**Kick-off: reef monitoring drone**

University reef groups and marine parks now survey coral with divers, who get under an hour a day and never swim the same line twice. They want a tethered underwater drone that photographs the reef along a grid, at a steady height over the bottom. We plan 20 a year.

**What it must do**
- Work in the sea down to 100 m, watertight to IP68 at that depth.
- Survey for two hours on a charge, with the battery changed on deck.
- Reach 1 m/s ahead, and hold a line across a current without turning the camera off it.
- Keep the survey camera within 5 degrees of level while the bottom rises or falls at 0.1 m/s.
- Give the pilot a second view: ahead, up to the boat and steeply down at the reef.
- Process the survey images on board.
- Carry a customer's instrument of up to 1.2 kg, weighed in water.

**What it must fit**
- The groups' stereo camera: 175 x 33 x 30 mm, lenses 120 mm apart, one 1/4-20 socket, USB 3, looking square to its long side.
- Their tether: 7.6 mm thick, carrying Ethernet on one twisted pair.
- A transport case of 650 x 450 x 350 mm inside, with the tether taken off.
- Two people in a small boat: no more than 18 kg in air.

**Cost and making**

Build cost should stay under 6,000 euros without the stereo camera. We are a small marine instrument workshop. There is no money for mould tools, and one fitter builds and repairs each vehicle with hand tools. Customers will open it in the field, so seals and cables must survive that.

---

**What the sea and the case ask**

At 100 m the water presses with 1025 x 9.81 x 100 = 1.0 MPa. That load sizes every housing. In the water the vehicle must weigh almost nothing, so each litre of housing has to be paid for with a kilogram of contents or lead, and 18 kg in air means about 18 litres at most.

For 1 m/s ahead I take a front of 0.34 x 0.30 m and a drag coefficient of 1: 0.5 x 1000 x 0.10 x 1² = about 50 N.

**A camera wider than any slim tube**

The stereo camera is 175 mm long and looks square to its length. A single housing along the keel would need a bore of nearly 180 mm. At 190 mm outside and 300 mm long it displaces 8.5 litres. Two housings of 114.3 mm, one along the keel and one across the bow, displace about 7 litres and share tube size, flanges and seals. I take the two. The bow housing holds the stereo camera and the graphics computer; the main housing holds the pilot camera, autopilot and power electronics.

The battery gets an 88.9 mm tube of its own under the main one, so that a battery change never opens the electronics.

The stereo camera looks through the curved tube wall, which bends the picture in one direction. Each camera must therefore be calibrated in water.

**Six thrusters**

Two thrusters astern and one upright would be cheaper, but could not push sideways, and the camera would have to turn into the current. Four level thrusters at 45 degrees give ahead, sideways and turning; two upright ones give depth and roll. Running ahead, two push toward their nose with 50 N and two toward their tail with 40 N: (100 + 80) x 0.707 = 127 N at rest, against the 50 N of drag.

The upright pair stands amidships, between the front and rear panels. The bow housing moves the centre of buoyancy forward, about 71 mm ahead of them, so heave also pitches the vehicle. Moving them forward would cut into the front panels and the floats on them. The autopilot has still to be set to limit the pair's common thrust: to 20 N, and in a survey to 4 N, which tips it 4 degrees beside 1 of trim.

**A thruster that needs no shaft seal**

Bought thrusters would take much of the cost aim. I buy frameless outrunner motors, sealed in epoxy, and let them run flooded on plastic bushes. There is no gearing and no seal to wear.

At 24 A the motor gives 24 x 0.0195 = 0.47 N m, or 172 W at 3,500 rpm. The duct's open ring is π(0.0392² − 0.020²) = 0.0036 m². For 50 N the jet must leave at 3.7 m/s, which takes 94 W before losses, so the propeller may be as poor as 55 percent. A pitch of 70 mm gives 4.1 m/s at that speed.

Forward thrust bears on the rear bush. Reverse thrust goes through an E-clip, the shaft and a collar to the front one, so it does not rest on the press fit.

**Keeping 1 MPa out**

The tubes are cast acrylic with 6.35 mm walls. The survey camera needs a clear wall anyway, and the fitter can see a leak. Inside the seals, the wall is thinnest where the land is bored, at 5.85 mm: 1.0 x 57.15 / 5.85 = 9.8 MPa. I estimate buckling at about 30 bar.

Cast bores stray, so each end is bored to a true land. A turned 6061 flange with two radial O-rings fits it, and a milled cap closes on a face O-ring. The rear cap carries 14 fittings, ten of them cable glands; between its holes the stress is about 90 MPa, well under the alloy's yield of about 275 MPa.

The dome over the pilot camera is turned and ball-milled from acrylic bar, which needs no forming tool and gives an even 3 mm wall.

**A frame that weighs nothing under water**

Aluminium plate would be stiffer, but every litre of it needs 1.7 kg of lift. HDPE floats slightly, does not corrode and can be routed from sheet. The sides are 9.5 mm and the other panels 12.7 mm, thick enough for square M5 nuts pressed into pockets, so joints can be opened often without wearing a thread in plastic. Milled cradles tie the centre panels to the main housing.

Without feet the vehicle would lean on its lowest weight on deck, where 16 kg can tip onto a hand. Each side panel therefore runs down into two feet, 88 mm long and cut in one piece with it. They hold that weight 45 mm off the deck and the bottom panel 97 mm, so an instrument may be 90 mm tall. Longer feet would not fit the case. Dragged sideways, a front foot takes about 30 N at its end: 30 x 88 / (60 x 9.5² / 6) = 2.9 MPa, which HDPE, yielding at about 25 MPa, bears easily.

**Printed where a mould would pay elsewhere**

Nozzles, motor bases, propellers, fairings, the tray and the carrier are sintered in PA12. At 120 thrusters a year and with no mould money, this is what serves the cost aim. Printed faces mostly get 0.3 mm of play a side. The motor base is printed with stock on stator seat and bush bore, which are then cut in one set-up.

**Power and cables**

The pack holds 18 Ah at 14.8 V. Survey running takes an estimated 9 A. Six motors at full thrust could ask for 144 A, while the pack gives 90 A steadily and 132 A for 10 s, so full thrust is for short bursts. Two 10 mm² cores lead through a 100 A fuse and a current sensor to brass bars, with a screw for each speed controller. The autopilot and its compass sit at the far end of the tray.

Thruster cables run astern in lanes between the housings, tied to a cleat, and turn into the rear cap inside the frame.

The tether has a plug. Potted into a gland, it would come off only with the main housing open, and it has to come off for the case. A dry-mating connector rated to 30 bar fits the same M10 port. The user unscrews its sleeve and opens five releasable ties at the thimble. The two halves must be dry when they are joined, so a cap for each goes into the case.

**Floating level**

Four foam floats under the fairings, a small one at the stern and nine lead weights of 190 g set the trim in fresh water; the sea takes two more, in spare holes along the keel. Seven of the nine come off for an instrument: 7 x 0.19 x (1 − 1/11.3) = 1.2 kg in water.

**Building and opening it**

The bottom panel comes first, then the battery housing, one side, the two decks with their level thrusters, the ballast bar, the other side, the upright thrusters, the main housing, the bow housing and last the weights, the tether's plug and the outer cable ties. The main and bow housings are each built on one flange, and the tube slides over the finished insides; the battery's tube takes its pack from the rear.

To change the pack, the user opens the vent and two releasable ties, pulls out a nylon locking cord and draws off flange and cap together. Coiled cores let them come 100 mm away, so a hand reaches the plug.

**Check against the brief**

- Depth of 100 m, IP68: to be tested. Tubes and rear cap have room by the sums above.
- Two hours: 18 / 9 = 2.0 h, with no reserve for cold or ageing cells. Before release the survey must draw less or the pack hold more; to be tested. Battery changed on deck: met, with the electronics left closed.
- 1 m/s: 127 N against about 50 N; to be tested. Holding a line across a current: to be tested.
- Steady height over the bottom: an echo sounder under the bow measures it; to be tested.
- Level within 5 degrees: 0.15 m/s of climb takes an estimated 2 N and tips it 2 degrees, plus 1 degree of trim. Sinking at 0.1 m/s is worse: with 0.2 kg of lift to overcome in the sea it takes 3 N, so 4 degrees in all; to be tested.
- Pilot's view: met ahead and, for the middle of the picture, at 80 degrees up or down. At 90 degrees the dome's ring covers half the picture, and the bow housing hides 21 to 61 degrees below level.
- Images processed on board: the computer fits, but its heat sink should run about 25 K over the water; to be tested.
- Instrument of 1.2 kg: met in weight, if it hangs where the seven weights did, centred 147 mm ahead of mid-length and 38 mm to port (the right, seen from ahead); to be tested for trim, and for a clear view down for the echo sounder, which sits only 44 mm farther ahead. The instrument's bracket, reaching 39 mm ahead of the panel's nearest M5 holes, isn't drawn yet.
- Stereo camera: met, 175 mm long between flanges 258 mm apart, its corners within 46 mm of the axis of a 101.6 mm bore. It looks level ahead; how much reef it covers has still to be worked out.
- Tether: met, with a 7.6 mm entry, two poles and a two-wire Ethernet link.
- Case: met, at 578 x 379 x 344 mm in 650 x 450 x 350. The tether comes off at its plug and its ties, with every housing closed.
- 18 kg: met by estimate. The nominal figure is 14.2 kg; the buoyancy sum, with cables, gives 16.2 kg, or 16.6 kg with the two extra weights for the sea. It displaces 16.4 litres, so it can't float there above 16.8 kg. An instrument in place of seven weights may weigh 2.7 kg in air.
- 6,000 euros: not costed; the parts list has to be priced, and the tether's connector counts toward it. Printed mouldings, frameless motors and shared tube sizes serve it.
- Opened in the field: lead-ins spare the O-rings and coils the battery's cores; their life over many openings is to be tested.
- No moulds, hand tools: no piece needs a mould, but shafts and bushes are pressed in, so a thruster repair by hand has to be tried.

Weak spots remain. A hard climb pitches the vehicle up to 20 degrees. A stop by hand is missed. There is no stop button: disarming stops the thrusters, and only the battery plug cuts the power. A switch rated for 100 m, within reach from outside the frame and clear of the propellers, must cut the pack's power through the pack's own protection circuit, since the contacts of so small a switch won't break 132 A. I have still to work out where it sits, how its lead enters the battery housing and parts from the pack at each change, and which pack has a protection circuit that takes it.

The model that follows doesn't have this switch, and I won't release it until it does.

design.py (build123d, millimetres) builds the pieces and their assembly, and ends with product, the parts list, where each made piece names the folder of its shop programs. Its other words: bodies: what moves as one, the first standing still; joins: how the copies of a body hold; joints: a tree, each at 0 in the pose drawn; cables: drawn only; order: each copy with the way it comes from, and how far; show: about six seconds of the product at work; yearly: how many are made in a year; spec: the ratings, loads, sizes and flows of such a product; drives: what moves each axis; tools: tool points with their payload; balances: it walks, flies, swims or balances. Part 1 of 4:

FILE: design.py
"""A six-thruster survey submersible with a stereo camera housing across its bow.

x runs across the vehicle, y astern, z up.
"""

import math
from functools import cache

from build123d import *


# ---------------------------------------------------------------- fasteners
M3_CLEAR, M4_CLEAR, M5_CLEAR = 3.4, 4.5, 5.5
M3_CORE, M4_CORE, M5_CORE = 2.5, 3.3, 4.2
M4_BORE, M4_BORE_DEPTH = 8, 4.2  # counterbore for a socket head
PILOT = {2.2: 1.7, 2.5: 1.9, 2.9: 2.3, 4.2: 3.3}  # holes for tapping screws
INSERTS = {3: (4, 6), 5: (6, 8)}  # diameter and length of the heat-set inserts
NUT_W, NUT_T, NUT_IN = 10, 4, 7  # square slot nut M5, and its middle from the panel's edge
NUT_GRIP, NUT_RELIEF = 0.1, 3  # it is pressed down to the floor of its pocket, whose round ends lie beyond its seat
NUT_POCKET = (NUT_T - NUT_GRIP, NUT_W + NUT_RELIEF)
EDGE_HOLE_DEPTH = 16
PRINT_PLAY = 0.3  # a side, between a printed face and a true one; two printed faces get half as much again

# ---------------------------------------------------------------- cable tie 4.8 x 200 with a screw eye, to its data sheet
CABLE_TIE_W = 4.8  # strap width
CABLE_TIE_T = 1.3  # strap thickness
CABLE_TIE_HEAD_L = 8  # head length, along the strap
CABLE_TIE_HEAD_W = 10.6  # width over all, across the head or its screw eye
CABLE_TIE_HEAD_H = 5.6  # head height, outward from the bundle
CABLE_TIE_HOLE = 5.3  # screw hole in the eye, 0 without one
CABLE_TIE_EYE_T = 1.9  # thickness of the eye, 0 without one

# ---------------------------------------------------------------- fan 40 x 10, to its data sheet
FAN_S = 40  # side of the square frame
FAN_T = 10  # depth of the frame
FAN_P = 32  # pitch of the four screw holes
FAN_HOLE = 3.5  # screw hole
FAN_FL = 5  # thickness of each of the two flanges
FAN_BORE = 37.4  # air duct's inner diameter
FAN_HUB = 21  # rotor hub's diameter
FAN_BLADES = 7  # blades
FAN_ARMS = 3  # struts that hold the motor
FAN_ARM = 2  # depth of the struts
FAN_WIRE = 1.2  # lead's outer diameter

# ---------------------------------------------------------------- plugs: width, height and length of the shell, then of the grip
PLUGS = {"USB plug": ((12, 4.5, 9), (16, 7, 28)),  # USB A
         "Angled plug": ((6.85, 1.8, 6), (10.6, 6.5, 10)),  # USB micro-B
         "Camera plug": ((12.2, 1.8, 6), (16, 8, 18)),  # USB 3 micro-B
         "Network plug": ((11.7, 8, 13), (12.5, 9.5, 16)),  # RJ45
         "Sonar adapter": ((12, 4.5, 9), (16, 7.5, 30)),  # USB A
         "Power plug": ((8.2, 4, 9.6), (9.6, 5.4, 10)),  # Mini-Fit Jr, two poles
         "Battery plug": ((24, 12, 16), (27, 15, 20))}  # QS8, with 8 mm pins
PLUG_PLAY, PLUG_CUP, PLUG_ELBOW = 0.2, 4, 14  # in its socket; how far its lead goes in; and where that leaves an angled one

# ---------------------------------------------------------------- terminals and the main fuse, at catalogue sizes
# A terminal's palm: width, thickness, hole. Its sleeve: diameter, bore, height of the axis; and the sleeve's ends from the screw.
TERMINALS = {"Ring terminal": ((8.5, 0.8, 4.3), (4.9, 3.8, 2), (7.8, 18.3)),
             "Cable lug": ((11, 1.5, 5.3), (7.8, 6.2, 3.4), (9.5, 25))}
TERMINAL_CUP, TERMINAL_SCREW, TERMINAL_WASHERS = 5, 10, {4: (8, 0.8), 5: (10, 1)}  # insulation inside a sleeve; the screws' length and their captive washers
MIDI_STRIP, MIDI_BODY, MIDI_PITCH, MIDI_HOLE = (41, 12, 1), (16, 12, 8), 30, 5.3  # ISO 8820-5, SF30

# ---------------------------------------------------------------- frame
SIDE_T, PANEL_T, EDGE_R = 9.5, 12.7, 2
FRAME_L, FRAME_W = 457, 338
INNER = FRAME_W / 2 - SIDE_T  # inner face of a side panel
FOOT_Z = 88  # lower edge of the side panels between their feet, which stand on z = 0
FLOOR_H, DECK_H = 9, 193  # underside of the bottom panel and top of the centre panels, above that edge
MAIN_H, BOW_H = 199, 91  # axes of the main and the bow housing, likewise
FLOOR_Z, DECK_Z, MAIN_Z, BOW_Z = (FOOT_Z + h for h in (FLOOR_H, DECK_H, MAIN_H, BOW_H))

SIDE_CORNERS = [(0, 246, 500), (135, 255, 700), (FRAME_L / 2, 251, 20), (FRAME_L / 2, -FOOT_Z, 10), (172, -FOOT_Z, 10), (160, 0, 20), (72, 0, 90), (0, 20, 160)]  # rear half
SIDE_WINDOWS = [[(26, 166, 22), (156, 166, 24), (203, 112, 30), (150, 36, 26), (48, 36, 22)],  # for the thrusters' jets
                [(48, 212, 7), (203, 212, 9), (203, 235, 9), (62, 233, 12)]]  # finger grip

DECK_IN, DECK_FRONT = 61.5, -214  # inner and front edge of a centre panel
DECK_HORN, DECK_BAY, BAY_R, HORN_R = -23, -73, 52, 5.5  # the bay round a vertical thruster
DECK_NUTS = (-171, -100)
DECK_VENT, VENT_W = (107, -100), 9  # ring of drain slots
VENT_ARCS = [(35, 58), (16, 26)]  # radius and angle of those slots
TIE_HOLES = [[(70, -197, 4.5), (97, -206, 4.5), (85, -176, 4.5)], [(108, -205, 4.5), (124, -179, 4.5), (92, -179, 4.5)],
             [(119, -203, 4.5), (148, -200, 4.5), (133, -178, 4.5)]]  # three tie holes of a rear panel

FLOOR_CORNERS = [(0, 112, 20), (80, 132, 300), (INNER, 124, 3), (INNER, 78, 3), (100, 79, 180), (44, 55, 10), (34, 0, 200)]  # a quarter of the H
FLOOR_NUT = 99
FLOOR_PITCH = 25.4  # spare ballast holes along the keel
LIMB_HOLE = (72, 93)  # a second ballast hole in each limb
TOOL_HOLES = [(62, -72), (66, -87)]  # for a gripper or another payload, in each front limb

CRADLE_R, CRADLE_OUT, CRADLE_W, CRADLE_EAR, CRADLE_LIP = 57.25, 68, 24, 73.5, 8
CRADLE_SCREW_X, CRADLE_SCREW_PITCH = 68.5, 14
CRADLE_RELIEF, CRADLE_RELIEF_W = 57.8, 11.5  # it bears on flange and cap, and stands clear of the tube as cast
CLIP_T, CLIP_W, CLIP_EAR, CLIP_EAR_R = 4, 8.5, (55, -31), 4.25
CLIP_THREAD, CLIP_DRILL = 13.5, 16

# ---------------------------------------------------------------- pressure housings
BIG_OD, BIG_BORE, BIG_PCD = 114.3, 101.6, 108  # 4 inch series
SMALL_OD, SMALL_BORE, SMALL_PCD = 88.9, 76.2, 82.6  # 3 inch series
MAIN_L, BATTERY_L = 298, 240
BOW_L, BOW_Y, BOW_SHIFT = 306, -287, 1
LAND_L, LAND_CUT = 26, 1  # each seal land is bored this much over the bore as cast, which strays 0.8
TUBE_LEAD, TUBE_FLARE = 3.5, 1  # its lead-in of 16 degrees
LIP_T, SPIGOT_L, SPIGOT_PLAY, FLANGE_WALL = 7, 24, 0.3, 7.8
SEAL_CORD, SEAL_DEPTH, SEAL_W = 3, 2.4, 4  # radial O-rings and their grooves
BIG_SEAL_AT, SMALL_SEAL_AT = (-7, -13), (-13, -19)
LOCK_D, LOCK_W, LOCK_AT, LOCK_L = 2, 2.3, -4, 7  # the battery housing's locking cords, their grooves, and the wider mouth that these lie in
LOCK_GAP, LOCK_GAP_R, LOCK_SWEEP, LOCK_TAIL, LOCK_KNOB = 24, 3, 330, 36, 5  # each is fed in through a gap in the tube's rim
PRY_R, PRY_W, PRY_DEPTH = 53, 10, 2  # two notches under a big flange's lip take a plastic wedge
FACE_CORD, FACE_DEPTH, FACE_W, FACE_IN = 1.5, 1.15, 2.2, 2.3  # face O-ring, its groove, and that inside the tube's bore
RACK_R, RACK_THREAD, RACK_DRILL = 46, 7, 9  # four M3 in a big flange's inner face
CAP_T, CAP_PILOT, CAP_TAB, CAP_TAB_W, CAP_BLEND, CAP_BREAK = 6, 1.5, 3.3, 22, 5.5, 0.8
BOW_CAP_TAB = 6  # these stand proud of the clamps
PORT_D, PORT_R = 10.2, 32.5  # holes for M10 penetrators
BOW_CAP_TURN = (120, 80)  # tabs of the left and the right cap, from ahead
DOME_R, DOME_T, DOME_BRIM = 48, 3, 51
CAP_Y = MAIN_L / 2 + LIP_T + CAP_T  # outer faces of dome ring and rear cap, and the dome's centre
FITTING_D, FITTING_H, FITTING_L, FITTING_AF = 18, 15, 16, 16
FITTING_BORE, CUP_D, CUP_FLOOR = 6.5, 8.4, 3  # a thick jacket is potted in the cup, and only its cores go through

CLAMP_W, CLAMP_X, CLAMP_WALL, CLAMP_FLAT = 34, 142, 3.4, 23
CLAMP_EAR_T, CLAMP_EAR, CLAMP_SCREW, CLAMP_GAP, CLAMP_ROOT = 6, 14.5, 9.5, 1, 4.2
CLAMP_BREAK = 0.5  # radius on the edges of the ears and of the bore's mouth
CLAMP_HOLES = (38, 22)  # four M4 in the flat, across and along the tube
LINERS = {BIG_OD: (1, 0.15), SMALL_OD: (2, 0.3)}  # thickness and squeeze of the rubber round each tube
RIB_W, RIB_H, RIB_PITCH, RIB_COUNT = 2, 1.3, 4, 8  # the battery's is ribbed, to follow its tube, which shrinks 0.1 at depth
BOW_SEAT = 62  # a clamp's flat from its axis
BATTERY_SEAT = 50
BATTERY_Z = FLOOR_Z + PANEL_T + BATTERY_SEAT
PACK_D, PACK_L, PACK_PAD_T, PACK_PAD_BORE, REAR_PADS = 75, 146, 10, 60, 4  # one pad ahead and four round the plug, squeezed by 4 in all
PACK_PAD_FIT = (BATTERY_L - 2 * SPIGOT_L - PACK_L) / (1 + REAR_PADS)
PACK_END = BATTERY_L / 2 - SPIGOT_L - REAR_PADS * PACK_PAD_FIT  # y of its rear face
PACK_LOOP, PACK_LOOP_UP, PACK_SOCKET = (30, 12, 15), 5, (7, -12)  # the webbing that it is drawn out by, and the place of its socket
CORE_D, CORE_PITCH, CORE_COIL = 6, 10, 24  # a core of 10 mm2 for each pole, coiled behind the pack
CORE_SHEATH, CORE_TURN, CORE_TIES = 7.2, 199, (FOOT_Z + 123, FOOT_Z + 134)  # in the water each has a sheath, and rises inside the frame at this y, tied at these heights

# ---------------------------------------------------------------- bow mount, sonar and ballast
PAD_Y = BOW_Y + BOW_SEAT  # front face of a bow pad
PAD_W, PAD_H, PAD_NUT = 35.5, 84, 31
BRACKET_BACK = PAD_Y + PANEL_T
BRACKET_CORNERS = [(-238, -16, 7), (-166, -16, 12), (-152, 4, 20), (-166, 66, 40), (-194, 92, 30), (-196, BOW_H + PAD_H / 2, 9),
                   (BRACKET_BACK, BOW_H + PAD_H / 2, 3), (BRACKET_BACK, BOW_H - PAD_H / 2 - 4, 3.2), (-238, 36, 7)]
BRACKET_EYE, BRACKET_EYE_D = (-190, 6), 26
BRACKET_BOLT = (-190, 70)
BAR_H, BAR_NUTS = 36, (-192, -170)  # underside of the ballast bar and its screws
BAR_END = INNER - PANEL_T
BAR_FRONT = [(BAR_END, -160, 3), (BAR_END, -204, 3), (125, -204, 12), (75, -245, 20)]  # the right half of its front edge
BAR_BACK = [(-122, -160, 8), (-112, -180, 20), (-62, -222, 30), (-30, -230, 60), (27, -230, 10), (27, -168, 10), (100, -160, 60)]  # open under the pilot camera
SONAR_D, SONAR_H, SONAR_AT, SONAR_HOLES = 52, 38, (47.5, -191), 24
WEIGHT_D, WEIGHT_L, WEIGHT_H, WEIGHT_SINK = 27, 31, 26, 5
BAR_WEIGHTS = [(-54, -234.5), (54, -234.5)]
FLOOR_WEIGHTS = [(-143, -117), (143, -117), (128, -85.5)]
TRIM_WEIGHTS = [(92, -190), (122, -181)]  # under the bar, against the bow's lift and the list to the left
LOW_WEIGHT, BRACKET_WEIGHT = (58, -108), (-229.5, 4)
FOOT_PLATE, FOOT_BOLTS, SADDLE_W, SADDLE_H = (60, 31, 8), 46, 30, 8  # the post of the lowest weight
PAYLOAD_AT = (38, -147)  # the middle of the seven weights that come off for a payload; it hangs on the post's bolts and the tool holes
THIMBLE_R, THIMBLE_T, THIMBLE_RIM = 27, 13, 4  # tether's centre line round the thimble
THIMBLE_Y, THIMBLE_PITCH = 180, 28
THIMBLE_GROOVE, THIMBLE_POINT, THIMBLE_EYE = 4.1, 17, (30, 10)  # radii of its groove and its point, and place and size of a lightening hole
KEEPER_ANGLE, KEEPER_NOTCH = 120, (9, 3)  # two ties keep the tether in the groove; width of their notches and the room behind their bars
TETHER_D, LOOP_L, TIE_PITCH = 7.6, 52, 11  # three more close the loop at the thimble's point
TETHER_NOSE, TETHER_PLUG = (14, 8), (20, 40)  # diameter and length of its socket's threaded nose, and of its plug
BOW_CABLE, SONAR_CABLE, SONAR_CORES = 6.3, 4.5, 2.4
SONAR_PLUG_SIZE, SONAR_PLUG_Y = (7, 4, 12), 108  # PicoBlade in line, between rear flange and tray; it passes a port and its nut
LANE_Z, LANE_X, LANE_PITCH, LANE_TIE = FOOT_Z + 127, 22.5, 7, 128  # four cables a side run astern between the housings
CLEAT_T, CLEAT_L, CLEAT_TONGUE, CLEAT_SCREW = 4, 14, 3, (31.5, -54.5)  # they are tied to a cleat on the rear cradle
CLEAT_FIN, CLEAT_BAR, CLEAT_SADDLE, CLEAT_SLOT = (FOOT_Z + 118, FOOT_Z + 139), 4, (13, 2), (6, 3)  # its fin for the battery cores stands above the battery cap's way out

# ---------------------------------------------------------------- fairings and floats
FAIRING_WALL, FAIRING_GAP = 2, 0.4
FAIRING_ROWS = [(0, 0, 5, 17), (4, 0.1, 5.3, 17), (14, 0.4, 6, 17), (28, 1, 8, 18), (40, 2.2, 11, 19), (48, 4.6, 13, 19), (54, 8.6, 13, 18),
                (58, 13.6, 11, 15), (60.2, 19, 9, 11), (61, 24, 7, 8)]  # height, inset, outer and inner front corner
FAIRING_SCREWS = [(141, -208.2), (70.4, -205.2), (67.3, -39), (153.6, -37.5)]  # a driver reaches the first past the bow bracket
FAIRING_BOSS_D, FAIRING_BOSS_H, FAIRING_WEB, FAIRING_RIBS = 7.6, 16, 6, (-170, -110)
GRIP_X, GRIP_Y, GRIP_H, GRIP_R = INNER - 30, -145, 18, 10  # room for the fingers behind a side panel's grip
FLOAT_FOOT, FLOAT_RELIEF = 1, 3  # a float's underside above the panel, and its pockets for screw heads
FLOAT_END = [(67.5, -190, 8), (82, -206, 8), (122, -206, 8), (153, -199, 8)]  # it passes the fairing's bosses
FLOAT_NOTCH = [(GRIP_X - 3, GRIP_Y - 3, GRIP_R + 3)]
FLOAT_TIERS = [(15, [*FLOAT_END, (153, -43, 4), (109.5, -66, 70), (67.5, -44, 4)]),
               (41, [*FLOAT_END, (153, GRIP_Y - 3, 4), *FLOAT_NOTCH, (GRIP_X - 3, -59, 4), (104, -65, 40), (67.5, -47, 4)]),
               (53, [(75.5, -199, 10), (145.5, -199, 12), (145.5, GRIP_Y - 3, 4), *FLOAT_NOTCH, (GRIP_X - 3, -67, 4), (104, -72, 40), (75.5, -60, 4)])]  # top and plan of each
FLOAT_TOP = FLOAT_TIERS[-1][0]
STERN_FLOAT, STERN_FLOAT_R, STERN_SEAT, STERN_BORE = (64, 66, 40), 14, 16, 20  # opposite the thimble; it levels the vehicle against the bow housing's lift
WASHER_D, WASHER_T = 15, 1.2

# ---------------------------------------------------------------- thruster, along z from nose to tail, its pad on +x
PAD_R, PAD_PITCH, PAD_RECESS = 50, 19, (11, 11, 0.6)
LEVEL_AT, LEVEL_ANGLE, SPARE_ANGLE, SPARE_SHIFT = (103, -152), 45, 30, -7.5  # a level thruster on its panel, and the spare mounting
UPRIGHT_H = 210  # pad of a vertical thruster on the side panel
DUCT_R, BAND_R, SKIRT_R, DUCT_FRONT, DUCT_BACK = 39.2, 48.5, 46, -27, 17
HUB_R, HUB_FRONT, HUB_BACK, HUB_WALL, WEB_FRONT, WEB_BACK = 20, -35, -20.8, 3, -29.5, -26.5
NOSE_TIP, NOSE_LAP, NOSE_SCREW_R, NOSE_SEAT = -71, 1.5, 14, -41
NOSE_ROOM_R, NOSE_LAND = 8.5, -48.5  # the cable's notch opens into the cone's hollow, and the wall between them ends in a land
NOSE_RECESS_R, NOSE_RECESS_LAND = 3.2, -51  # the wall outside each screw's recess ends in a land too
TAIL_FRONT, TAIL_TIP = 6.5, 42
FOOT_R, FOOT_W, FOOT_BACK, ARM_T, ARM_SCREW_Z, ARM_SCREW_R = 43.5, 9, -13.5, 4, -21, 48
TUBE_D, TUBE_END, CABLE_R, MOTOR_CABLE = 10, -3.5, 12, 6.3
STATOR_D, STATOR_FRONT, STATOR_L, COIL_END = 28, -19, 14, 2.5
RING_D, RING_BORE, RING_FRONT, RING_BACK, MAGNET_T = 35.5, 33, -20, 1.5, 2
ROTOR_FRONT, ROTOR_BACK, ROTOR_SCREW_R, END_PLAY = -1, 3, 9.5, 0.15
FLUSH_D, FLUSH_R = 4, 8.5  # four holes let the air out of the rotor, and water through it
SHAFT_D, SHAFT_RUN, SHAFT_PRESS, SHAFT_FRONT = 5, 4.94, 5.025, -38
E_CLIP_D, E_CLIP_T, E_GROOVE_D, E_GROOVE_W, SHAFT_BACK = 9, 0.7, 4, 0.75, 5.2  # the clip takes reverse thrust off the press fit
BUSH_OD, BUSH_L, BUSH_FLANGE, BUSH_T = 7, 5, 11, 1
COLLAR_D, COLLAR_L = 11, 6
ROTOR_BOSS = TUBE_END + BUSH_T + END_PLAY
COLLAR_Z = WEB_FRONT - BUSH_T - END_PLAY - COLLAR_L / 2
KEY_ANGLE = 45  # the way of the collar's set screw, between two arms
PROP_R, PROP_PITCH, PROP_MID, PROP_END = 38, 70, -6, 5.5
BLADE_ROWS = [(16, 21, 2.6), (24, 29, 2.1), (31, 33, 1.7), (39, 31, 1.4)]  # radius, chord, thickness

# ---------------------------------------------------------------- inside the main housing, from its middle
RACK_D, TRAY_T, TRAY_W, TRAY_FRONT, TRAY_STANDOFF = 100, 4, 92, -118, 30
TRAY_RING, RAIL_X, RAIL_H, SERVO_ARM = 10, (43.5, 47.5), 14, 7.5
TRAY_END = MAIN_L / 2 - SPIGOT_L - TRAY_STANDOFF
TRAY_BACK = TRAY_END - TRAY_RING
POST_H, PI_POST = 5, 12  # the signal leads run under the computer
BOARD_Z, PI_Z = TRAY_T / 2 + POST_H, TRAY_T / 2 + PI_POST
PI_Y, PI_SIZE, PI_HOLES = 40, (56, 85), [(x, y) for x in (-24.5, 24.5) for y in (-39, 19)]  # Raspberry Pi 3, holes 58 x 49; its sockets face ahead
PILOT_Y, PILOT_SIZE = -88, (81, 50, 16)  # its compass lies nearly 100 ahead of the nearest motor current
LINK_Y, LINK_SIZE, LINK_HOLES = -97, (64, 40), [(x, y) for x in (-28, 28) for y in (-16, 16)]
SUPPLY_Y, SUPPLY_SIZE, SUPPLY_CORNER, SUPPLY_HOLES = -22, (66, 46), 2, [(x, y) for x in (-29, 29) for y in (-19, 19)]
SUPPLY_IN, SUPPLY_OUT, SUPPLY_PROBE = (2.5, -2.5), (-9, 6), (0, 18)  # its sockets: along the right edge, along the left edge, and on top
BOARD_T = 1.6
ESC_Y, ESC_SIZE, ESC_PITCH, ESC_POLES = 67, (4.5, 32, 17), 9, (-13, -17)  # and z of its leads for plus and minus
ESC_X, ESC_SLIDE = [(k - 2.5) * ESC_PITCH for k in range(6)], 8  # each is slid this far astern, its plug into the ring
BUS_SIZE, BUS_EARS, BUS_HOLE, BUS_FEED, BUS_SMALL = (91, 10, 8), 42, 3.2, 33, -31.5  # a brass bar for each pole: its two fixings, the M5 of its feed and the M4 of the small loads
BUS_Y, BUS_FACE, BUS_SEAT = (25, 9), (-11, -20), 7.5  # plus and minus; the minus leads pass under the plus bar's screws
BUS_WALL, BUS_WALL_Z, MIDI_POST = 2, -18.5, 12  # a wall between the bars, and the post for the main fuse's other end
SENSOR_Z, SENSOR_SIZE, SENSOR_BORE, SENSOR_SOCKET = -PORT_R, (20, 14, 23), 9, (6, 8)  # the minus core runs through it, straight from its port
FUSE_AT, FUSE_SIZE, FUSE_OUTLETS = (-35, 67), (13, 26, 14), {"link": 59, "supply": 64, "sensor": 76}  # and y of its outlets, which face down
SIGNAL_SLOT, NET_SLOT, SUPPLY_SLOT, SENSOR_SLOT = (0, 37, 52, 8), (-18, -51, 16, 12), (-40, -23, 7, 26), (39.5, 70, 7, 10)  # cable ways
SERVO_X, SERVO_CASE, SERVO_AXIS, SERVO_EARS, SERVO_HOLES = 20, (22.8, 12.2), 6.1, 32.3, (-19.2, 8.6)
SERVO_UP, SERVO_DOWN, SERVO_COLLAR, HORN_TOP, HORN_T, HORN_L, HORN_W = 6.8, 15.9, 4, 15, 1.5, 14, 5
TILT_PLATE, TILT_T, TILT_POST = 16, 3, 2.5
EYE_SIZE, EYE_HOLES = 25, 20  # pilot camera's board

# ---------------------------------------------------------------- inside the bow housing, from the middle of its clamps
STEREO_X, STEREO_SIZE, STEREO_BASE, STEREO_FRONT, SHELF_Z = 34, (175, 33, 30), 120, -29, 5
CARRIER_PLATE, CARRIER_RIB = (-80, -74), (-58, -55)
CARRIER_WALL, CARRIER_STANDOFF = 6, 20
CARRIER_END = BOW_SHIFT + BOW_L / 2 - SPIGOT_L - CARRIER_STANDOFF
CARRIER_TURN = BOW_CAP_TURN[1] - 60  # the right flange, from ahead
CARRIER_SCREWS = [CARRIER_TURN + a for a in (135, 225, 315)]
SHELF_T, SHELF_Y, KEEL_Y, KEEL_LOW = 4, (-39, 15), -6, -44
STRAP_W, STRAP_T, STRAP_FOOT = 19, 1.6, 8
STACK_TURN, STACK_SIZE, STACK_CORNER, STACK_HOLES, STACK_POST = 28, (87, 50), 4, (78, 41), 8
MODULE_GAP, MODULE_T, SINK_BASE, SINK_FIN = 8, 8.4, 4, 15
FIN_T, FIN_PITCH, FIN_COUNT, FIN_SHORT = 1.4, 5.4, 10, 68
FAN_BRIDGE, FAN_THREAD, FAN_DRILL = 12, 7.5, 10  # four bridges between the fins take its screws
MODULE_Z = STACK_POST + BOARD_T + MODULE_GAP
SINK_Z = MODULE_Z + MODULE_T
FAN_Z = SINK_Z + SINK_BASE + SINK_FIN
BOW_PLUG_SIZE, SLACK_X, SLACK_R = (9, 9, 22), (-137, -130.5), 37.5  # the plug and a turn of lead lie in the left flange
HEADER_AT, HEADER_SIZE, HEADER_PINS, HEADER_PITCH = (0, 21.5), (30, 5, 6), (10, 2), 2.54
HOST_JACKS = {"USB plug": ((-24, -17), (14.5, 7, 15)), "Network plug": ((-5, -15), (16, 16, 16.5)),
              "Power plug": ((-26, 8), (10, 6.4, 13))}  # place and size of the upright sockets on the host board's back
HOST_WINDOWS, BAY_END = [(-13, -18, 40, 26), (-26, 8, 16, 16)], -18  # they stand through the end plate into an open bay behind the keel
CONVERTER_AT, CONVERTER_SIZE, CONVERTER_PAD = (36, -19.5), (64, 34, 25), (46, 2)  # its pad lifts it over the ties
CONVERTER_IN, CONVERTER_OUT, CONVERTER_NET = (10, -28), (29, -12), (17, -17)  # (y, z) of its sockets
KEEL_WINDOWS, KEEL_WINDOW, CAMERA_NOTCH = [(92, -8), (-14, -8)], (22, 12), (33, 13)  # they pass the plugs of the camera's lead
KEEL_SLOTS_AT, KEEL_SLOT, KEEL_PITCH, KEEL_COUNT = (37, -27), (7, 4), (14, 10), (9, 2)
LEAD_TIES, CAMERA_LEAD = (9, 65), 4  # the second tie stands clear of the lead's bend
DESICCANT_AT, DESICCANT_SIZE = (35, -12), (22, 10, 12)

LOW, HIGH = (Align.CENTER, Align.CENTER, Align.MIN), (Align.CENTER, Align.CENTER, Align.MAX)
UP, DOWN, AHEAD, ASTERN, LEFT, RIGHT = (0, 0, 1), (0, 0, -1), (0, -1, 0), (0, 1, 0), (-1, 0, 0), (1, 0, 0)


# ================================================================ helpers
def polar(r, angle):
    return r * math.cos(math.radians(angle)), r * math.sin(math.radians(angle))


def grid(dx, dy, at=(0, 0)):
    return [(at[0] + i * dx / 2, at[1] + j * dy / 2) for i in (-1, 1) for j in (-1, 1)]


def stand(at, up, x=None):
    """The place at a point, with its z along up."""
    return Location(Plane(origin=at, x_dir=x, z_dir=up))


def bend(before, corner, after, radius):
    """Start, middle and end of the arc that rounds a corner."""
    a, b = (before - corner).normalized(), (after - corner).normalized()
    half = math.radians(a.get_angle(b)) / 2
    reach = radius / math.tan(half)
    return corner + a * reach, corner + (a + b).normalized() * (radius / math.sin(half) - radius), corner + b * reach


def outline(corners, plane=Plane.XY):
    """The face inside corners (x, y) or (x, y, radius)."""
    points = [Vector(c[0], c[1]) for c in corners]
    arcs = [bend(points[k - 1], p, points[(k + 1) % len(points)], c[2]) if len(c) > 2 and c[2] else (p, None, p) for k, (p, c) in enumerate(zip(points, corners))]
    edges = []
    for arc, following in zip(arcs, arcs[1:] + arcs[:1]):
        if arc[1] is not None:
            edges.append(Edge.make_three_point_arc(*arc))
        edges.append(Edge.make_line(arc[2], following[0]))
    face = Face(Wire(edges))
    return plane * (face if face.normal_at().Z > 0 else -face)


def section(corners):
    """The half section (r, z) of a round piece."""
    return outline(corners, Plane.XZ)


def both_sides(half):
    """Corners of a half outline, closed by their mirror image."""
    return half + [(-x, *rest) for x, *rest in reversed(half) if x]


def span(x, y, z, mode=Mode.ADD):
    """A block between limits."""
    with Locations((sum(x) / 2, sum(y) / 2, sum(z) / 2)):
        Box(abs(x[1] - x[0]), abs(y[1] - y[0]), abs(z[1] - z[0]), mode=mode)


def tangent_point(point, radius):
    """Where the line from a point touches a circle about the origin, anticlockwise of the point."""
    return polar(radius, math.degrees(math.atan2(point[1], point[0]) + math.acos(radius / math.hypot(*point))))


def pad_holes(at, angle):
    """The four M3 of a thruster's pad."""
    return [(at[0] + x, at[1] + y) for x, y in (polar(PAD_PITCH / 2, angle + 90 * k) for k in range(4))]


# ================================================================ routed panels
def nut_seats(edge, places):
    """Slot nuts behind the edge x = edge."""
    return [(edge - math.copysign(NUT_IN, edge), y) for y in places]


def panel(face, thickness, holes, nuts=(), slots=(), bores=(), edge_r=EDGE_R):
    """A routed panel, z = 0 in its middle. holes: {diameter: places}; nuts: slot nuts, from above; bores: counterbored M4, from below."""
    with BuildPart() as plate:
        extrude(face, amount=thickness / 2, both=True)
        if edge_r:
            fillet(plate.edges().group_by(Axis.Z)[0] + plate.edges().group_by(Axis.Z)[-1], edge_r)
        with BuildSketch():
            for d, places in holes.items():
                with Locations(*places):
                    Circle(d / 2)
            for slot in slots:
                add(slot)
            for at in nuts:
                with Locations(at):
                    Circle(NUT_RELIEF / 2)  # it drains a nut's pocket, and a pin pushes the nut out
        extrude(amount=thickness, both=True, mode=Mode.SUBTRACT)
        if nuts:
            with BuildSketch(Plane.XY.offset(-NUT_W / 2)):
                with Locations(*nuts):
                    RectangleRounded(*NUT_POCKET, NUT_RELIEF / 2)
            extrude(amount=thickness, mode=Mode.SUBTRACT)
        for x, y in nuts:
            with Locations(stand((x + math.copysign(NUT_IN, x), y, 0), (x, 0, 0))):
                Hole(M5_CLEAR / 2, EDGE_HOLE_DEPTH)
        for x, y in bores:
            with Locations(stand((x, y, -thickness / 2), DOWN)):
                CounterBoreHole(M4_CLEAR / 2, M4_BORE / 2, M4_BORE_DEPTH)
    return plate.part


BAR_SCREWS = [(y, BAR_H + PANEL_T / 2) for y in BAR_NUTS]
THIMBLE_BOLTS = [(THIMBLE_Y + s * THIMBLE_PITCH / 2, BAR_H + PANEL_T / 2) for s in (-1, 1)]
POST_BOLTS = [(LOW_WEIGHT[0] + s * FOOT_BOLTS / 2, LOW_WEIGHT[1]) for s in (-1, 1)]
DECK_SCREWS = [(s * y, DECK_H - PANEL_T / 2) for s in (1, -1) for y in DECK_NUTS]
FLOOR_SCREWS = [(s * FLOOR_NUT, FLOOR_H + PANEL_T / 2) for s in (-1, 1)]
PAD_SCREWS = [(PAD_Y + PANEL_T / 2, BOW_H + s * PAD_NUT) for s in (-1, 1)]
CRADLE_Y = CAP_Y - CRADLE_W / 2
CRADLE_SCREWS = [(CRADLE_SCREW_X, -CRADLE_Y + s * CRADLE_SCREW_PITCH / 2) for s in (-1, 1)]


def side_panel_plan():
    face = outline(both_sides(SIDE_CORNERS))
    windows = [outline([(s * x, y, r) for x, y, r in corners]).outer_wire() for corners in SIDE_WINDOWS for s in (-1, 1)]
    return dict(face=Face(face.outer_wire(), windows), thickness=SIDE_T,
                holes={M5_CLEAR: DECK_SCREWS + FLOOR_SCREWS + PAD_SCREWS + BAR_SCREWS + THIMBLE_BOLTS + [BRACKET_BOLT], M3_CLEAR: pad_holes((0, UPRIGHT_H), 0)})


def deck_corners(inset=0, outer_r=3, inner_r=17, wall=0):
    """A centre panel seen from above; with an inset, a level of the fairing on it; with a wall, that level's inside."""
    x0, x1, back = DECK_IN + inset + wall, INNER - inset - wall, 0.5 * inset + wall * math.sqrt(2)  # the bay's flanks run at 45 degrees
    front, horn = DECK_FRONT + inset + wall, DECK_HORN - inset - wall - back
    return [(x0, front, inner_r - wall), (x1, front, outer_r - wall), (x1, horn, HORN_R - wall / 2),  # this horn is fuller, to take in its boss
            (INNER - PAD_R, DECK_BAY - back, BAY_R - 1.6 * inset + wall), (x0, horn - 2, HORN_R - wall)]


def centre_panel_plan(rear):
    with BuildSketch() as vents:
        for radius, angle in VENT_ARCS:
            for k in range(4):
                SlotArc(Edge.make_three_point_arc(*(Vector(*DECK_VENT) + Vector(*polar(radius, 45 + 90 * k + f * angle / 2)) for f in (-1, 0, 1))), VENT_W)
    spare = pad_holes((LEVEL_AT[0], LEVEL_AT[1] + SPARE_SHIFT), SPARE_ANGLE)
    return dict(face=outline(deck_corners()), thickness=PANEL_T, nuts=nut_seats(INNER, DECK_NUTS),
                holes={M3_CLEAR: pad_holes(LEVEL_AT, LEVEL_ANGLE) + spare + FAIRING_SCREWS, M4_CLEAR: CRADLE_SCREWS},
                slots=list(vents.faces()) + [outline(corners) for corners in TIE_HOLES if rear])


def bottom_panel_plan():
    half = FLOOR_CORNERS + [(x, -y, r) for x, y, r in reversed(FLOOR_CORNERS) if y]
    keel, spare = [(0, (k - 3.5) * FLOOR_PITCH) for k in range(8)], [(x, -y) for x, y in FLOOR_WEIGHTS[:2]] + grid(2 * LIMB_HOLE[0], 2 * LIMB_HOLE[1])
    return dict(face=outline(both_sides(half)), thickness=PANEL_T, bores=grid(*CLAMP_HOLES),
                nuts=[seat for s in (-1, 1) for seat in nut_seats(s * INNER, (-FLOOR_NUT, FLOOR_NUT))],
                holes={PILOT[4.2]: [*FLOOR_WEIGHTS, *spare, *keel], M5_CLEAR: POST_BOLTS + both_sides(TOOL_HOLES)})


def bow_bracket_plan():
    eye = Wire.make_circle(BRACKET_EYE_D / 2, Plane(origin=BRACKET_EYE))
    return dict(face=Face(outline(BRACKET_CORNERS).outer_wire(), [eye]), thickness=PANEL_T,
                holes={M5_CLEAR: BAR_SCREWS + [BRACKET_BOLT], PILOT[4.2]: [BRACKET_WEIGHT]})


def bow_pad_plan():
    face = outline([(INNER - PAD_W, -PAD_H / 2, 8), (INNER, -PAD_H / 2, 2), (INNER, PAD_H / 2, 2), (INNER - PAD_W, PAD_H / 2, 8)])
    return dict(face=face, thickness=PANEL_T, holes={}, nuts=nut_seats(INNER, (-PAD_NUT, PAD_NUT)), bores=grid(*CLAMP_HOLES[::-1], (CLAMP_X, 0)), edge_r=0)


def ballast_bar_plan():
    return dict(face=outline(both_sides(BAR_FRONT) + BAR_BACK), thickness=PANEL_T, nuts=[seat for s in (-1, 1) for seat in nut_seats(s * BAR_END, BAR_NUTS)],
                holes={PILOT[4.2]: BAR_WEIGHTS + TRIM_WEIGHTS, M3_CLEAR: grid(SONAR_HOLES, SONAR_HOLES, SONAR_AT)})


def make_side_panel():
    return panel(**side_panel_plan())


def make_front_panel():
    return panel(**centre_panel_plan(rear=False))


def make_rear_panel():
    return panel(**centre_panel_plan(rear=True))


def make_bottom_panel():
    return panel(**bottom_panel_plan())


def make_bow_bracket():
    return panel(**bow_bracket_plan())


def make_bow_pad():
    return panel(**bow_pad_plan())


def make_ballast_bar():
    return panel(**ballast_bar_plan())


# ================================================================ cradles, clips and clamps, about the tube's axis z
CRADLE_TOP = DECK_H - PANEL_T - MAIN_H
CLIP_EARS = [(s * CLIP_EAR[0], CLIP_EAR[1]) for s in (-1, 1)]
CLIP_HOLES = [polar(BIG_PCD / 2, a) for a in (210, 270, 330)]
CLEAT_SCREWS = both_sides([CLEAT_SCREW])


def cradle_profile():
    ear = (-CRADLE_EAR, CRADLE_TOP - CRADLE_LIP)
    blend = tangent_point(ear, CRADLE_OUT)
    mouth = math.sqrt(CRADLE_R ** 2 - CRADLE_TOP ** 2)
    with BuildSketch() as profile:
        with BuildLine():
            Polyline((-mouth, CRADLE_TOP), (-CRADLE_EAR, CRADLE_TOP), ear, blend)
            ThreePointArc(blend, (0, -CRADLE_OUT), (-blend[0], blend[1]))
            Polyline((-blend[0], blend[1]), (CRADLE_EAR, ear[1]), (CRADLE_EAR, CRADLE_TOP), (mouth, CRADLE_TOP))
            ThreePointArc((mouth, CRADLE_TOP), (0, -CRADLE_R), (-mouth, CRADLE_TOP))
        make_face()
        fillet(profile.vertices().group_by(Axis.Y)[-1].sort_by(Axis.X)[1:3], 1)
    return profile.face()


def make_cradle():
    with BuildPart() as cradle:
        extrude(cradle_profile(), amount=CRADLE_W / 2, both=True)
        with Locations((0, 0, -CRADLE_W / 2)):
            Cylinder(CRADLE_RELIEF, CRADLE_RELIEF_W, align=LOW, mode=Mode.SUBTRACT)
        with Locations(*[stand((x, CRADLE_TOP, z), ASTERN) for x, z in grid(2 * CRADLE_SCREW_X, CRADLE_SCREW_PITCH)]):
            Hole(4 / 2)  # M4
        with Locations(*[(x, y, CRADLE_W / 2) for x, y in CLIP_EARS + CLEAT_SCREWS]):
            Hole(3 / 2, CLIP_THREAD)  # M3
            Hole(M3_CORE / 2, CLIP_DRILL)
    return cradle.part


def clip_profile():
    with BuildSketch() as profile:
        SlotArc(Edge.make_three_point_arc(*CLIP_HOLES), CLIP_W)
        for hole, ear in zip(CLIP_HOLES[::2], CLIP_EARS):
            SlotArc(Edge.make_line(hole, ear), 2 * CLIP_EAR_R)
    return profile.face()


def make_clip():
    with BuildPart() as clip:
        extrude(clip_profile(), amount=CLIP_T, dir=UP)
        with Locations(*CLIP_HOLES, *CLIP_EARS):
            Hole(M3_CLEAR / 2)
    return clip.part


LANE_SPREAD = 3 * LANE_PITCH  # between the outer two cables of a side
CLEAT_LOW = LANE_Z - MAIN_Z + MOTOR_CABLE / 2  # the cables lie against its underside


def make_cable_cleat():
    """On the rear cradle's outer face; a tie goes round each tongue and its four cables, and two round the fin's end and the battery cores."""
    x, y = CLEAT_SCREW
    (low, high), end = (z - MAIN_Z for z in CLEAT_FIN), CORE_TURN - CORE_SHEATH / 2 - CAP_Y
    with BuildPart() as cleat:
        with BuildSketch():
            add(outline(both_sides([(x + 6, CLEAT_LOW, 2), (x + 6, y + 5, 4)])))
            Circle(BIG_PCD / 2 + CLIP_W / 2 + 0.5, mode=Mode.SUBTRACT)
            with Locations(*CLEAT_SCREWS):
                Circle(M3_CLEAR / 2, mode=Mode.SUBTRACT)
        extrude(amount=CLEAT_T)
        for s in (-1, 1):
            across = (s * (LANE_X - LANE_SPREAD / 2), s * (LANE_X + LANE_SPREAD / 2))
            span(across, (CLEAT_LOW, CLEAT_LOW + CLEAT_TONGUE), (0, CLEAT_L))
            span(across, (CLEAT_LOW, CLEAT_LOW + CLEAT_TONGUE + 2), (CLEAT_L - 2, CLEAT_L))  # it keeps the tie on
        extrude(outline([(high, 0), (CLEAT_LOW, 0), (CLEAT_LOW, CLEAT_T), (low, end / 2, 10), (low, end), (high, end)], Plane.YZ), amount=CORE_SHEATH / 2, both=True)
        with Locations((0, (low + high) / 2, end)):
            Box(CLEAT_SADDLE[0], high - low, CLEAT_SADDLE[1], align=HIGH)
        with Locations(*[(0, z - MAIN_Z, end - CLEAT_BAR) for z in CORE_TIES]):
            Box(CLEAT_SADDLE[0], *CLEAT_SLOT, align=HIGH, mode=Mode.SUBTRACT)
    return cleat.part


def clamp_bore(tube_d):
    thickness, squeeze = LINERS[tube_d]
    return tube_d / 2 + thickness - squeeze


def clamp_profile(tube_d, seat):
    """Half a clamp, below y = 0: two ears, a thin band, two facets and the flat that it is mounted by."""
    bore = clamp_bore(tube_d)
    corner = (CLAMP_FLAT, -seat)
    blend = tangent_point(corner, bore + CLAMP_WALL)
    ear_back = -CLAMP_GAP / 2 - CLAMP_EAR_T
    with BuildSketch() as profile:
        Circle(bore + CLAMP_WALL)
        Polygon((-blend[0], blend[1]), (-CLAMP_FLAT, -seat), corner, blend, align=None)
        Rectangle(2 * (bore + CLAMP_EAR), -2 * ear_back)
        fillet([v for v in profile.vertices() if abs(v.Y - ear_back) < 0.01 and abs(v.X) < bore + CLAMP_SCREW], CLAMP_ROOT)
        Circle(bore, mode=Mode.SUBTRACT)
        with Locations((0, -CLAMP_GAP / 2)):
            Rectangle(4 * bore, 2 * bore, align=(Align.CENTER, Align.MIN), mode=Mode.SUBTRACT)
        fillet([v for v in profile.vertices() if v.Y > ear_back + CLAMP_EAR_T / 2 or abs(v.X) > bore + CLAMP_SCREW], CLAMP_BREAK)
    return profile.face()


def clamp_half(tube_d, seat, ear_hole):
    with BuildPart() as half:
        extrude(clamp_profile(tube_d, seat), amount=CLAMP_W / 2, both=True)
        with Locations(*[stand((x, 0, z), ASTERN) for x, z in grid(2 * (clamp_bore(tube_d) + CLAMP_SCREW), CLAMP_HOLES[1])]):
            Hole(ear_hole / 2)
        with Locations(*[stand((x, -seat, z), AHEAD) for x, z in grid(*CLAMP_HOLES)]):
            Hole(4 / 2)  # M4
    return half.part


def make_bow_clamp_base():
    return clamp_half(BIG_OD, BOW_SEAT, 3)  # ears tapped M3


def make_bow_clamp_top():
    return clamp_half(BIG_OD, BOW_SEAT, M3_CLEAR)


def make_battery_clamp_base():
    return clamp_half(SMALL_OD, BATTERY_SEAT, 3)  # ears tapped M3


def make_battery_clamp_top():
    return clamp_half(SMALL_OD, BATTERY_SEAT, M3_CLEAR)


def make_liner(tube_d, ribbed=False):
    bore = clamp_bore(tube_d)
    inside = bore - LINERS[tube_d][0]
    with BuildPart() as liner:
        Cylinder(bore, CLAMP_W - 2)
        Cylinder(inside + RIB_H * ribbed, CLAMP_W, mode=Mode.SUBTRACT)
        for k in range(RIB_COUNT * ribbed):
            z = (k - (RIB_COUNT - 1) / 2) * RIB_PITCH
            revolve(section([(inside, z - RIB_W / 2), (bore, z - RIB_W / 2), (bore, z + RIB_W / 2), (inside, z + RIB_W / 2)]), Axis.Z)
        span((-bore, bore), (-4, bore), (-CLAMP_W, CLAMP_W), Mode.SUBTRACT)
    return liner.part


# ================================================================ tubes, flanges, caps and dome; z points out of the tube's end
def cap_holes(pcd):
    return [polar(pcd / 2, 30 + 60 * k) for k in range(6)]


RACK_HOLES = [polar(RACK_R, 45 + 90 * k) for k in range(4)]
REAR_PORTS = [polar(PORT_R, 18 + 36 * k) for k in range(10)] + grid(19, 19)
BOW_PORTS = [polar(PORT_R, 36 * k - BOW_CAP_TURN[0]) for k in range(10)]
BATTERY_PORT_X = 14
BATTERY_PORTS = grid(2 * BATTERY_PORT_X, 2 * BATTERY_PORT_X)
LOCK_R = (SMALL_BORE + LAND_CUT) / 2 + TUBE_FLARE - (LOCK_W - LOCK_D) / 2  # a cord lies half in the tube and half in the flange
PRY_ANGLES = (0, 180)


def tube_mouth(bore, locked):
    """(r, z) of the bored end, from the mouth inward."""
    land = (bore + LAND_CUT) / 2
    wide = land + TUBE_FLARE
    mouth = [(wide + 0.3, 0), (wide, -0.3), (wide, -LOCK_L)] if locked else [(wide, 0)]
    return mouth + [(land, mouth[-1][1] - TUBE_LEAD), (land, -LAND_L), (bore / 2, -LAND_L)]


def lock_groove(z):
    """The section of the room for a locking cord."""
    return section([(LOCK_R + i * LOCK_W / 2, z + j * LOCK_W / 2) for i, j in ((-1, -1), (1, -1), (1, 1), (-1, 1))])


def lock_gap(end):
    """The gap for a cord's tail in the rear (-1) or front (1) rim, seen from inside the tube."""
    near, far = BATTERY_L / 2 - LOCK_L, BATTERY_L / 2 + LOCK_L
    return outline([(end * x, end * z, LOCK_GAP_R) for x, z in ((0, near), (LOCK_GAP, near), (LOCK_GAP, far), (0, far))], Plane.XZ)


def tube(od, bore, length, locked=False):
    half = [(r, length / 2 + z) for r, z in [(od / 2, 0), *tube_mouth(bore, locked)]]
    with BuildPart() as part:
        revolve(section(half + [(x, -z) for x, z in reversed(half)]), Axis.Z)
        for end in (-1, 1) * locked:
            revolve(lock_groove(end * (length / 2 + LOCK_AT)), Axis.Z, mode=Mode.SUBTRACT)
            extrude(lock_gap(end), amount=od, dir=ASTERN, mode=Mode.SUBTRACT)
    return part.part


def make_main_tube():
    return tube(BIG_OD, BIG_BORE, MAIN_L)


def make_bow_tube():
    return tube(BIG_OD, BIG_BORE, BOW_L)


def make_battery_tube():
    return tube(SMALL_OD, SMALL_BORE, BATTERY_L, locked=True)


def spigot_side(bore, locked):
    """(r, z) of a spigot, from its end to the lip; a locked one has a collar for the cord's groove."""
    r = (bore + LAND_CUT - SPIGOT_PLAY) / 2
    collar = [(r, 0.4 - LOCK_L), (r + TUBE_FLARE, 0.4 - LOCK_L), (r + TUBE_FLARE, 0)]
    return [(r - 1, -SPIGOT_L), (r, 2 - SPIGOT_L), *(collar if locked else [(r, 0)])]


def pry_notch(angle):
    with BuildSketch() as notch:
        SlotArc(Edge.make_line(polar(PRY_R + PRY_W / 2, angle), polar(PRY_R + PRY_W, angle)), PRY_W)
    return notch.face()


def flange(od, bore, pcd, seals, rack_holes=(), locked=False):
    inside, land = bore / 2 - FLANGE_WALL, (bore + LAND_CUT) / 2
    with BuildPart() as part:
        revolve(section([(inside, -SPIGOT_L), *spigot_side(bore, locked), (od / 2, 0), (od / 2, LIP_T), (inside + 0.5, LIP_T), (inside, LIP_T - 0.5)]), Axis.Z)
        for z in seals:
            revolve(section([(land - SEAL_DEPTH, z - SEAL_W / 2), (land, z - SEAL_W / 2), (land, z + SEAL_W / 2), (land - SEAL_DEPTH, z + SEAL_W / 2)]), Axis.Z, mode=Mode.SUBTRACT)
        if locked:
            revolve(lock_groove(LOCK_AT), Axis.Z, mode=Mode.SUBTRACT)
        else:
            extrude([pry_notch(angle) for angle in PRY_ANGLES], amount=PRY_DEPTH, dir=UP, mode=Mode.SUBTRACT)
        with BuildSketch(Plane.XY.offset(LIP_T)):
            Circle(bore / 2 - FACE_IN + FACE_W / 2)
            Circle(bore / 2 - FACE_IN - FACE_W / 2, mode=Mode.SUBTRACT)
        extrude(amount=-FACE_DEPTH, mode=Mode.SUBTRACT)
        with Locations(*cap_holes(pcd)):
            Hole(3 / 2)  # M3
        for x, y in rack_holes:
            with Locations(stand((x, y, -SPIGOT_L), DOWN)):
                Hole(3 / 2, RACK_THREAD)  # M3
                Hole(M3_CORE / 2, RACK_DRILL)
    return part.part


def make_big_flange():
    return flange(BIG_OD, BIG_BORE, BIG_PCD, BIG_SEAL_AT, RACK_HOLES)


def make_small_flange():
    return flange(SMALL_OD, SMALL_BORE, SMALL_PCD, SMALL_SEAL_AT, locked=True)

def make_lock_cord():
    """As it lies in its grooves; its tail and knob stand out to +x."""
    with BuildPart() as cord:
        with BuildSketch(Plane.YZ):
            with Locations((LOCK_R, 0)):
                Circle(LOCK_D / 2)
        revolve(axis=Axis.Z, revolution_arc=LOCK_SWEEP)
        with Locations(stand((0, LOCK_R, 0), RIGHT)):
            Cylinder(LOCK_D / 2, LOCK_TAIL, align=LOW)
            with Locations((0, 0, LOCK_TAIL)):
                Cylinder(LOCK_KNOB / 2, LOCK_KNOB, align=HIGH)
    return cord.part


def cap_profile(od, tab=CAP_TAB):
    """A disc with two tabs to prise it off by."""
    r, top, foot = od / 2, math.degrees(CAP_TAB_W / od), math.degrees((CAP_TAB_W + 3 * tab) / od)
    with BuildSketch() as profile:
        with BuildLine():
            for a in (0, 180):
                CenterArc((0, 0), r + tab, a - top, 2 * top)
                Line(polar(r + tab, a + top), polar(r, a + foot))
                CenterArc((0, 0), r, a + foot, 180 - 2 * foot)
                Line(polar(r, a + 180 - foot), polar(r + tab, a + 180 - top))
        make_face()
        fillet(profile.vertices(), CAP_BLEND)
    return profile.face()


def cap_pilot_d(bore):
    return bore - 2 * FLANGE_WALL - SPIGOT_PLAY


def cap(od, bore, pcd, ports=(), tab=CAP_TAB):
    with BuildPart() as part:
        extrude(cap_profile(od, tab), amount=CAP_T, dir=UP)
        chamfer(part.edges().group_by(Axis.Z)[-1], CAP_BREAK)
        Cylinder(cap_pilot_d(bore) / 2, CAP_PILOT, align=HIGH)
        with Locations(*cap_holes(pcd)):
            Hole(M3_CLEAR / 2)
        if ports:
            with Locations(*ports):
                Hole(PORT_D / 2)
    return part.part


def make_rear_cap():
    return cap(BIG_OD, BIG_BORE, BIG_PCD, REAR_PORTS)


def make_bow_cable_cap():
    return cap(BIG_OD, BIG_BORE, BIG_PCD, BOW_PORTS, BOW_CAP_TAB)


def make_bow_blank_cap():
    return cap(BIG_OD, BIG_BORE, BIG_PCD, tab=BOW_CAP_TAB)


def make_battery_cable_cap():
    return cap(SMALL_OD, SMALL_BORE, SMALL_PCD, BATTERY_PORTS)


def make_battery_blank_cap():
    return cap(SMALL_OD, SMALL_BORE, SMALL_PCD)


RING_OPENING, RING_RECESS = 2 * DOME_R + 0.8, 2 * DOME_BRIM + 0.4


def make_dome_ring():
    with BuildPart() as ring:
        extrude(cap_profile(BIG_OD), amount=CAP_T, dir=UP)
        chamfer(ring.edges().group_by(Axis.Z)[-1], CAP_BREAK)
        Hole(RING_OPENING / 2)
        Cylinder(RING_RECESS / 2, DOME_T, align=LOW, mode=Mode.SUBTRACT)
        with Locations(*cap_holes(BIG_PCD)):
            Hole(M3_CLEAR / 2)
    return ring.part


def make_dome():
    """A hemisphere on a short skirt, with a flat brim for the face seal."""
    inside = DOME_R - DOME_T
    with BuildPart() as dome:
        with BuildSketch(Plane.XZ):
            with BuildLine():
                CenterArc((0, CAP_T), inside, 0, 90)
                Polyline((inside, CAP_T), (inside, 0), (DOME_BRIM, 0), (DOME_BRIM, DOME_T), (DOME_R, DOME_T), (DOME_R, CAP_T))
                CenterArc((0, CAP_T), DOME_R, 0, 90)
                Line((0, CAP_T + DOME_R), (0, CAP_T + inside))
            make_face()
        revolve(axis=Axis.Z)
    return dome.part


def make_pack_pad():
    with BuildPart() as pad:
        Cylinder(PACK_D / 2, PACK_PAD_T, align=LOW)
        Hole(PACK_PAD_BORE / 2)
    return pad.part


# ================================================================ fairings, floats and thimble; z = 0 on the centre panel
def fairing_body(wall):
    top = FAIRING_ROWS[-1][0]
    levels = [outline(deck_corners(FAIRING_GAP + inset, outer_r, inner_r, wall), Plane.XY.offset(h * (top - wall + bool(wall)) / top - bool(wall)))
              for h, inset, outer_r, inner_r in FAIRING_ROWS]
    return Solid.make_loft([level.outer_wire() for level in levels])


def finger_room(wall):
    """The recess behind a grip, open above and toward the upright thruster; with a wall, its other side."""
    corners = [(GRIP_X - wall, GRIP_Y - wall, GRIP_R + wall), (FRAME_W / 2, GRIP_Y - wall), (FRAME_W / 2, 0), (GRIP_X - wall, 0)]
    return outline(corners, Plane.XY.offset(GRIP_H - wall))


@cache
def make_right_fairing():
    top = FAIRING_ROWS[-1][0]
    with BuildPart() as room:
        add(fairing_body(FAIRING_WALL))
        extrude(finger_room(FAIRING_WALL), amount=top, dir=UP, mode=Mode.SUBTRACT)
        with Locations(*[(x, y, -2) for x, y in FAIRING_SCREWS]):
            Cylinder(FAIRING_BOSS_D / 2, FAIRING_BOSS_H + 2.5, align=LOW, mode=Mode.SUBTRACT)
        x, y = FAIRING_SCREWS[0]  # a web ties this boss to the front wall
        span((x - FAIRING_WEB / 2, x + FAIRING_WEB / 2), (DECK_FRONT, y), (-2, FAIRING_BOSS_H), Mode.SUBTRACT)
        for y in FAIRING_RIBS:  # they hold the float down
            span((DECK_IN, INNER), (y - 1.5, y + 1.5), (FLOAT_TOP, top), Mode.SUBTRACT)
    with BuildPart() as fairing:
        add(fairing_body(0))
        extrude(finger_room(0), amount=top, dir=UP, mode=Mode.SUBTRACT)
        add(room.part, mode=Mode.SUBTRACT)
        with Locations(*[stand((x, y, 0), DOWN) for x, y in FAIRING_SCREWS]):
            Hole(PILOT[2.9] / 2, FAIRING_BOSS_H - 3)
        with Locations(*[(LEVEL_AT[0], y, top) for y in (FAIRING_RIBS[0] - 10, sum(FAIRING_RIBS) / 2, FAIRING_RIBS[1] + 10)]):
            Hole(1.25, 2 * FAIRING_WALL)  # they let the air out
    return fairing.part


def make_left_fairing():
    with BuildPart() as fairing:
        add(mirror(make_right_fairing(), Plane.YZ, mode=Mode.PRIVATE))
    return fairing.part


FLOAT_POCKETS = [(*LEVEL_AT, 30, 30), (66, -150, 18, 32)]  # over the screw heads


def float_pockets(side):
    return [outline([(side * (x + i * w / 2), y + j * h / 2, 6.5) for i, j in ((-1, -1), (1, -1), (1, 1), (-1, 1))]) for x, y, w, h in FLOAT_POCKETS]


def float_tiers(side):
    """The top and the plan of each tier; side: 1 for a right fairing, -1 for a left one."""
    return [(top, outline([(side * x, y, r) for x, y, r in corners])) for top, corners in FLOAT_TIERS]


def foam_float(side):
    with BuildPart() as block:
        for top, plan in float_tiers(side):
            extrude(Pos(0, 0, FLOAT_FOOT) * plan, amount=top - FLOAT_FOOT, dir=UP)
        extrude(float_pockets(side), amount=FLOAT_FOOT + FLOAT_RELIEF, dir=UP, mode=Mode.SUBTRACT)
    return block.part


def make_left_float():
    return foam_float(-1)


def make_right_float():
    return foam_float(1)


STERN_HOLES = [(s * THIMBLE_PITCH / 2, 0) for s in (-1, 1)]


def stern_float_plan():
    with BuildSketch() as plan:
        RectangleRounded(*STERN_FLOAT[:2], STERN_FLOAT_R)
    return plan.face()


def make_stern_float():
    with BuildPart() as block:
        extrude(stern_float_plan(), amount=STERN_FLOAT[2], dir=UP)
        with Locations(*[(x, y, STERN_FLOAT[2]) for x, y in STERN_HOLES]):
            CounterBoreHole(M5_CLEAR / 2, STERN_BORE / 2, STERN_FLOAT[2] - STERN_SEAT)
    return block.part


POST_DROP = 26  # from the bottom panel to the lowest weight


def make_weight_post():
    """It hangs under z = 0; a saddle takes the weight, so that side loads don't bend its screw."""
    width, length, t = FOOT_PLATE
    half = [(width / 2, 0), (width / 2, -t, 2), (SADDLE_W / 2, -t, 3), (SADDLE_W / 2, -POST_DROP - SADDLE_H, 1)]
    with BuildPart() as post:
        extrude(outline(both_sides(half), Plane.XZ), amount=length / 2, both=True)
        with BuildSketch(Plane.XZ):
            with Locations((0, -POST_DROP - WEIGHT_H / 2)):
                Circle(WEIGHT_D / 2 + 0.1)
                Rectangle(2 * WEIGHT_D, WEIGHT_H, mode=Mode.INTERSECT)
        extrude(amount=length, both=True, mode=Mode.SUBTRACT)
        with GridLocations(FOOT_BOLTS, 1, 2, 1):
            Hole(M5_CLEAR / 2)
        Hole(PILOT[4.2] / 2)
    return post.part


LOOP_LEAVE = tangent_point((LOOP_L, TETHER_D / 2), THIMBLE_R)  # where the tether leaves the round for a flank
KEEPERS = [Rot(0, 0, s * KEEPER_ANGLE) * stand((THIMBLE_R - TETHER_D / 2, 0, THIMBLE_T / 2), AHEAD, RIGHT) for s in (-1, 1)]
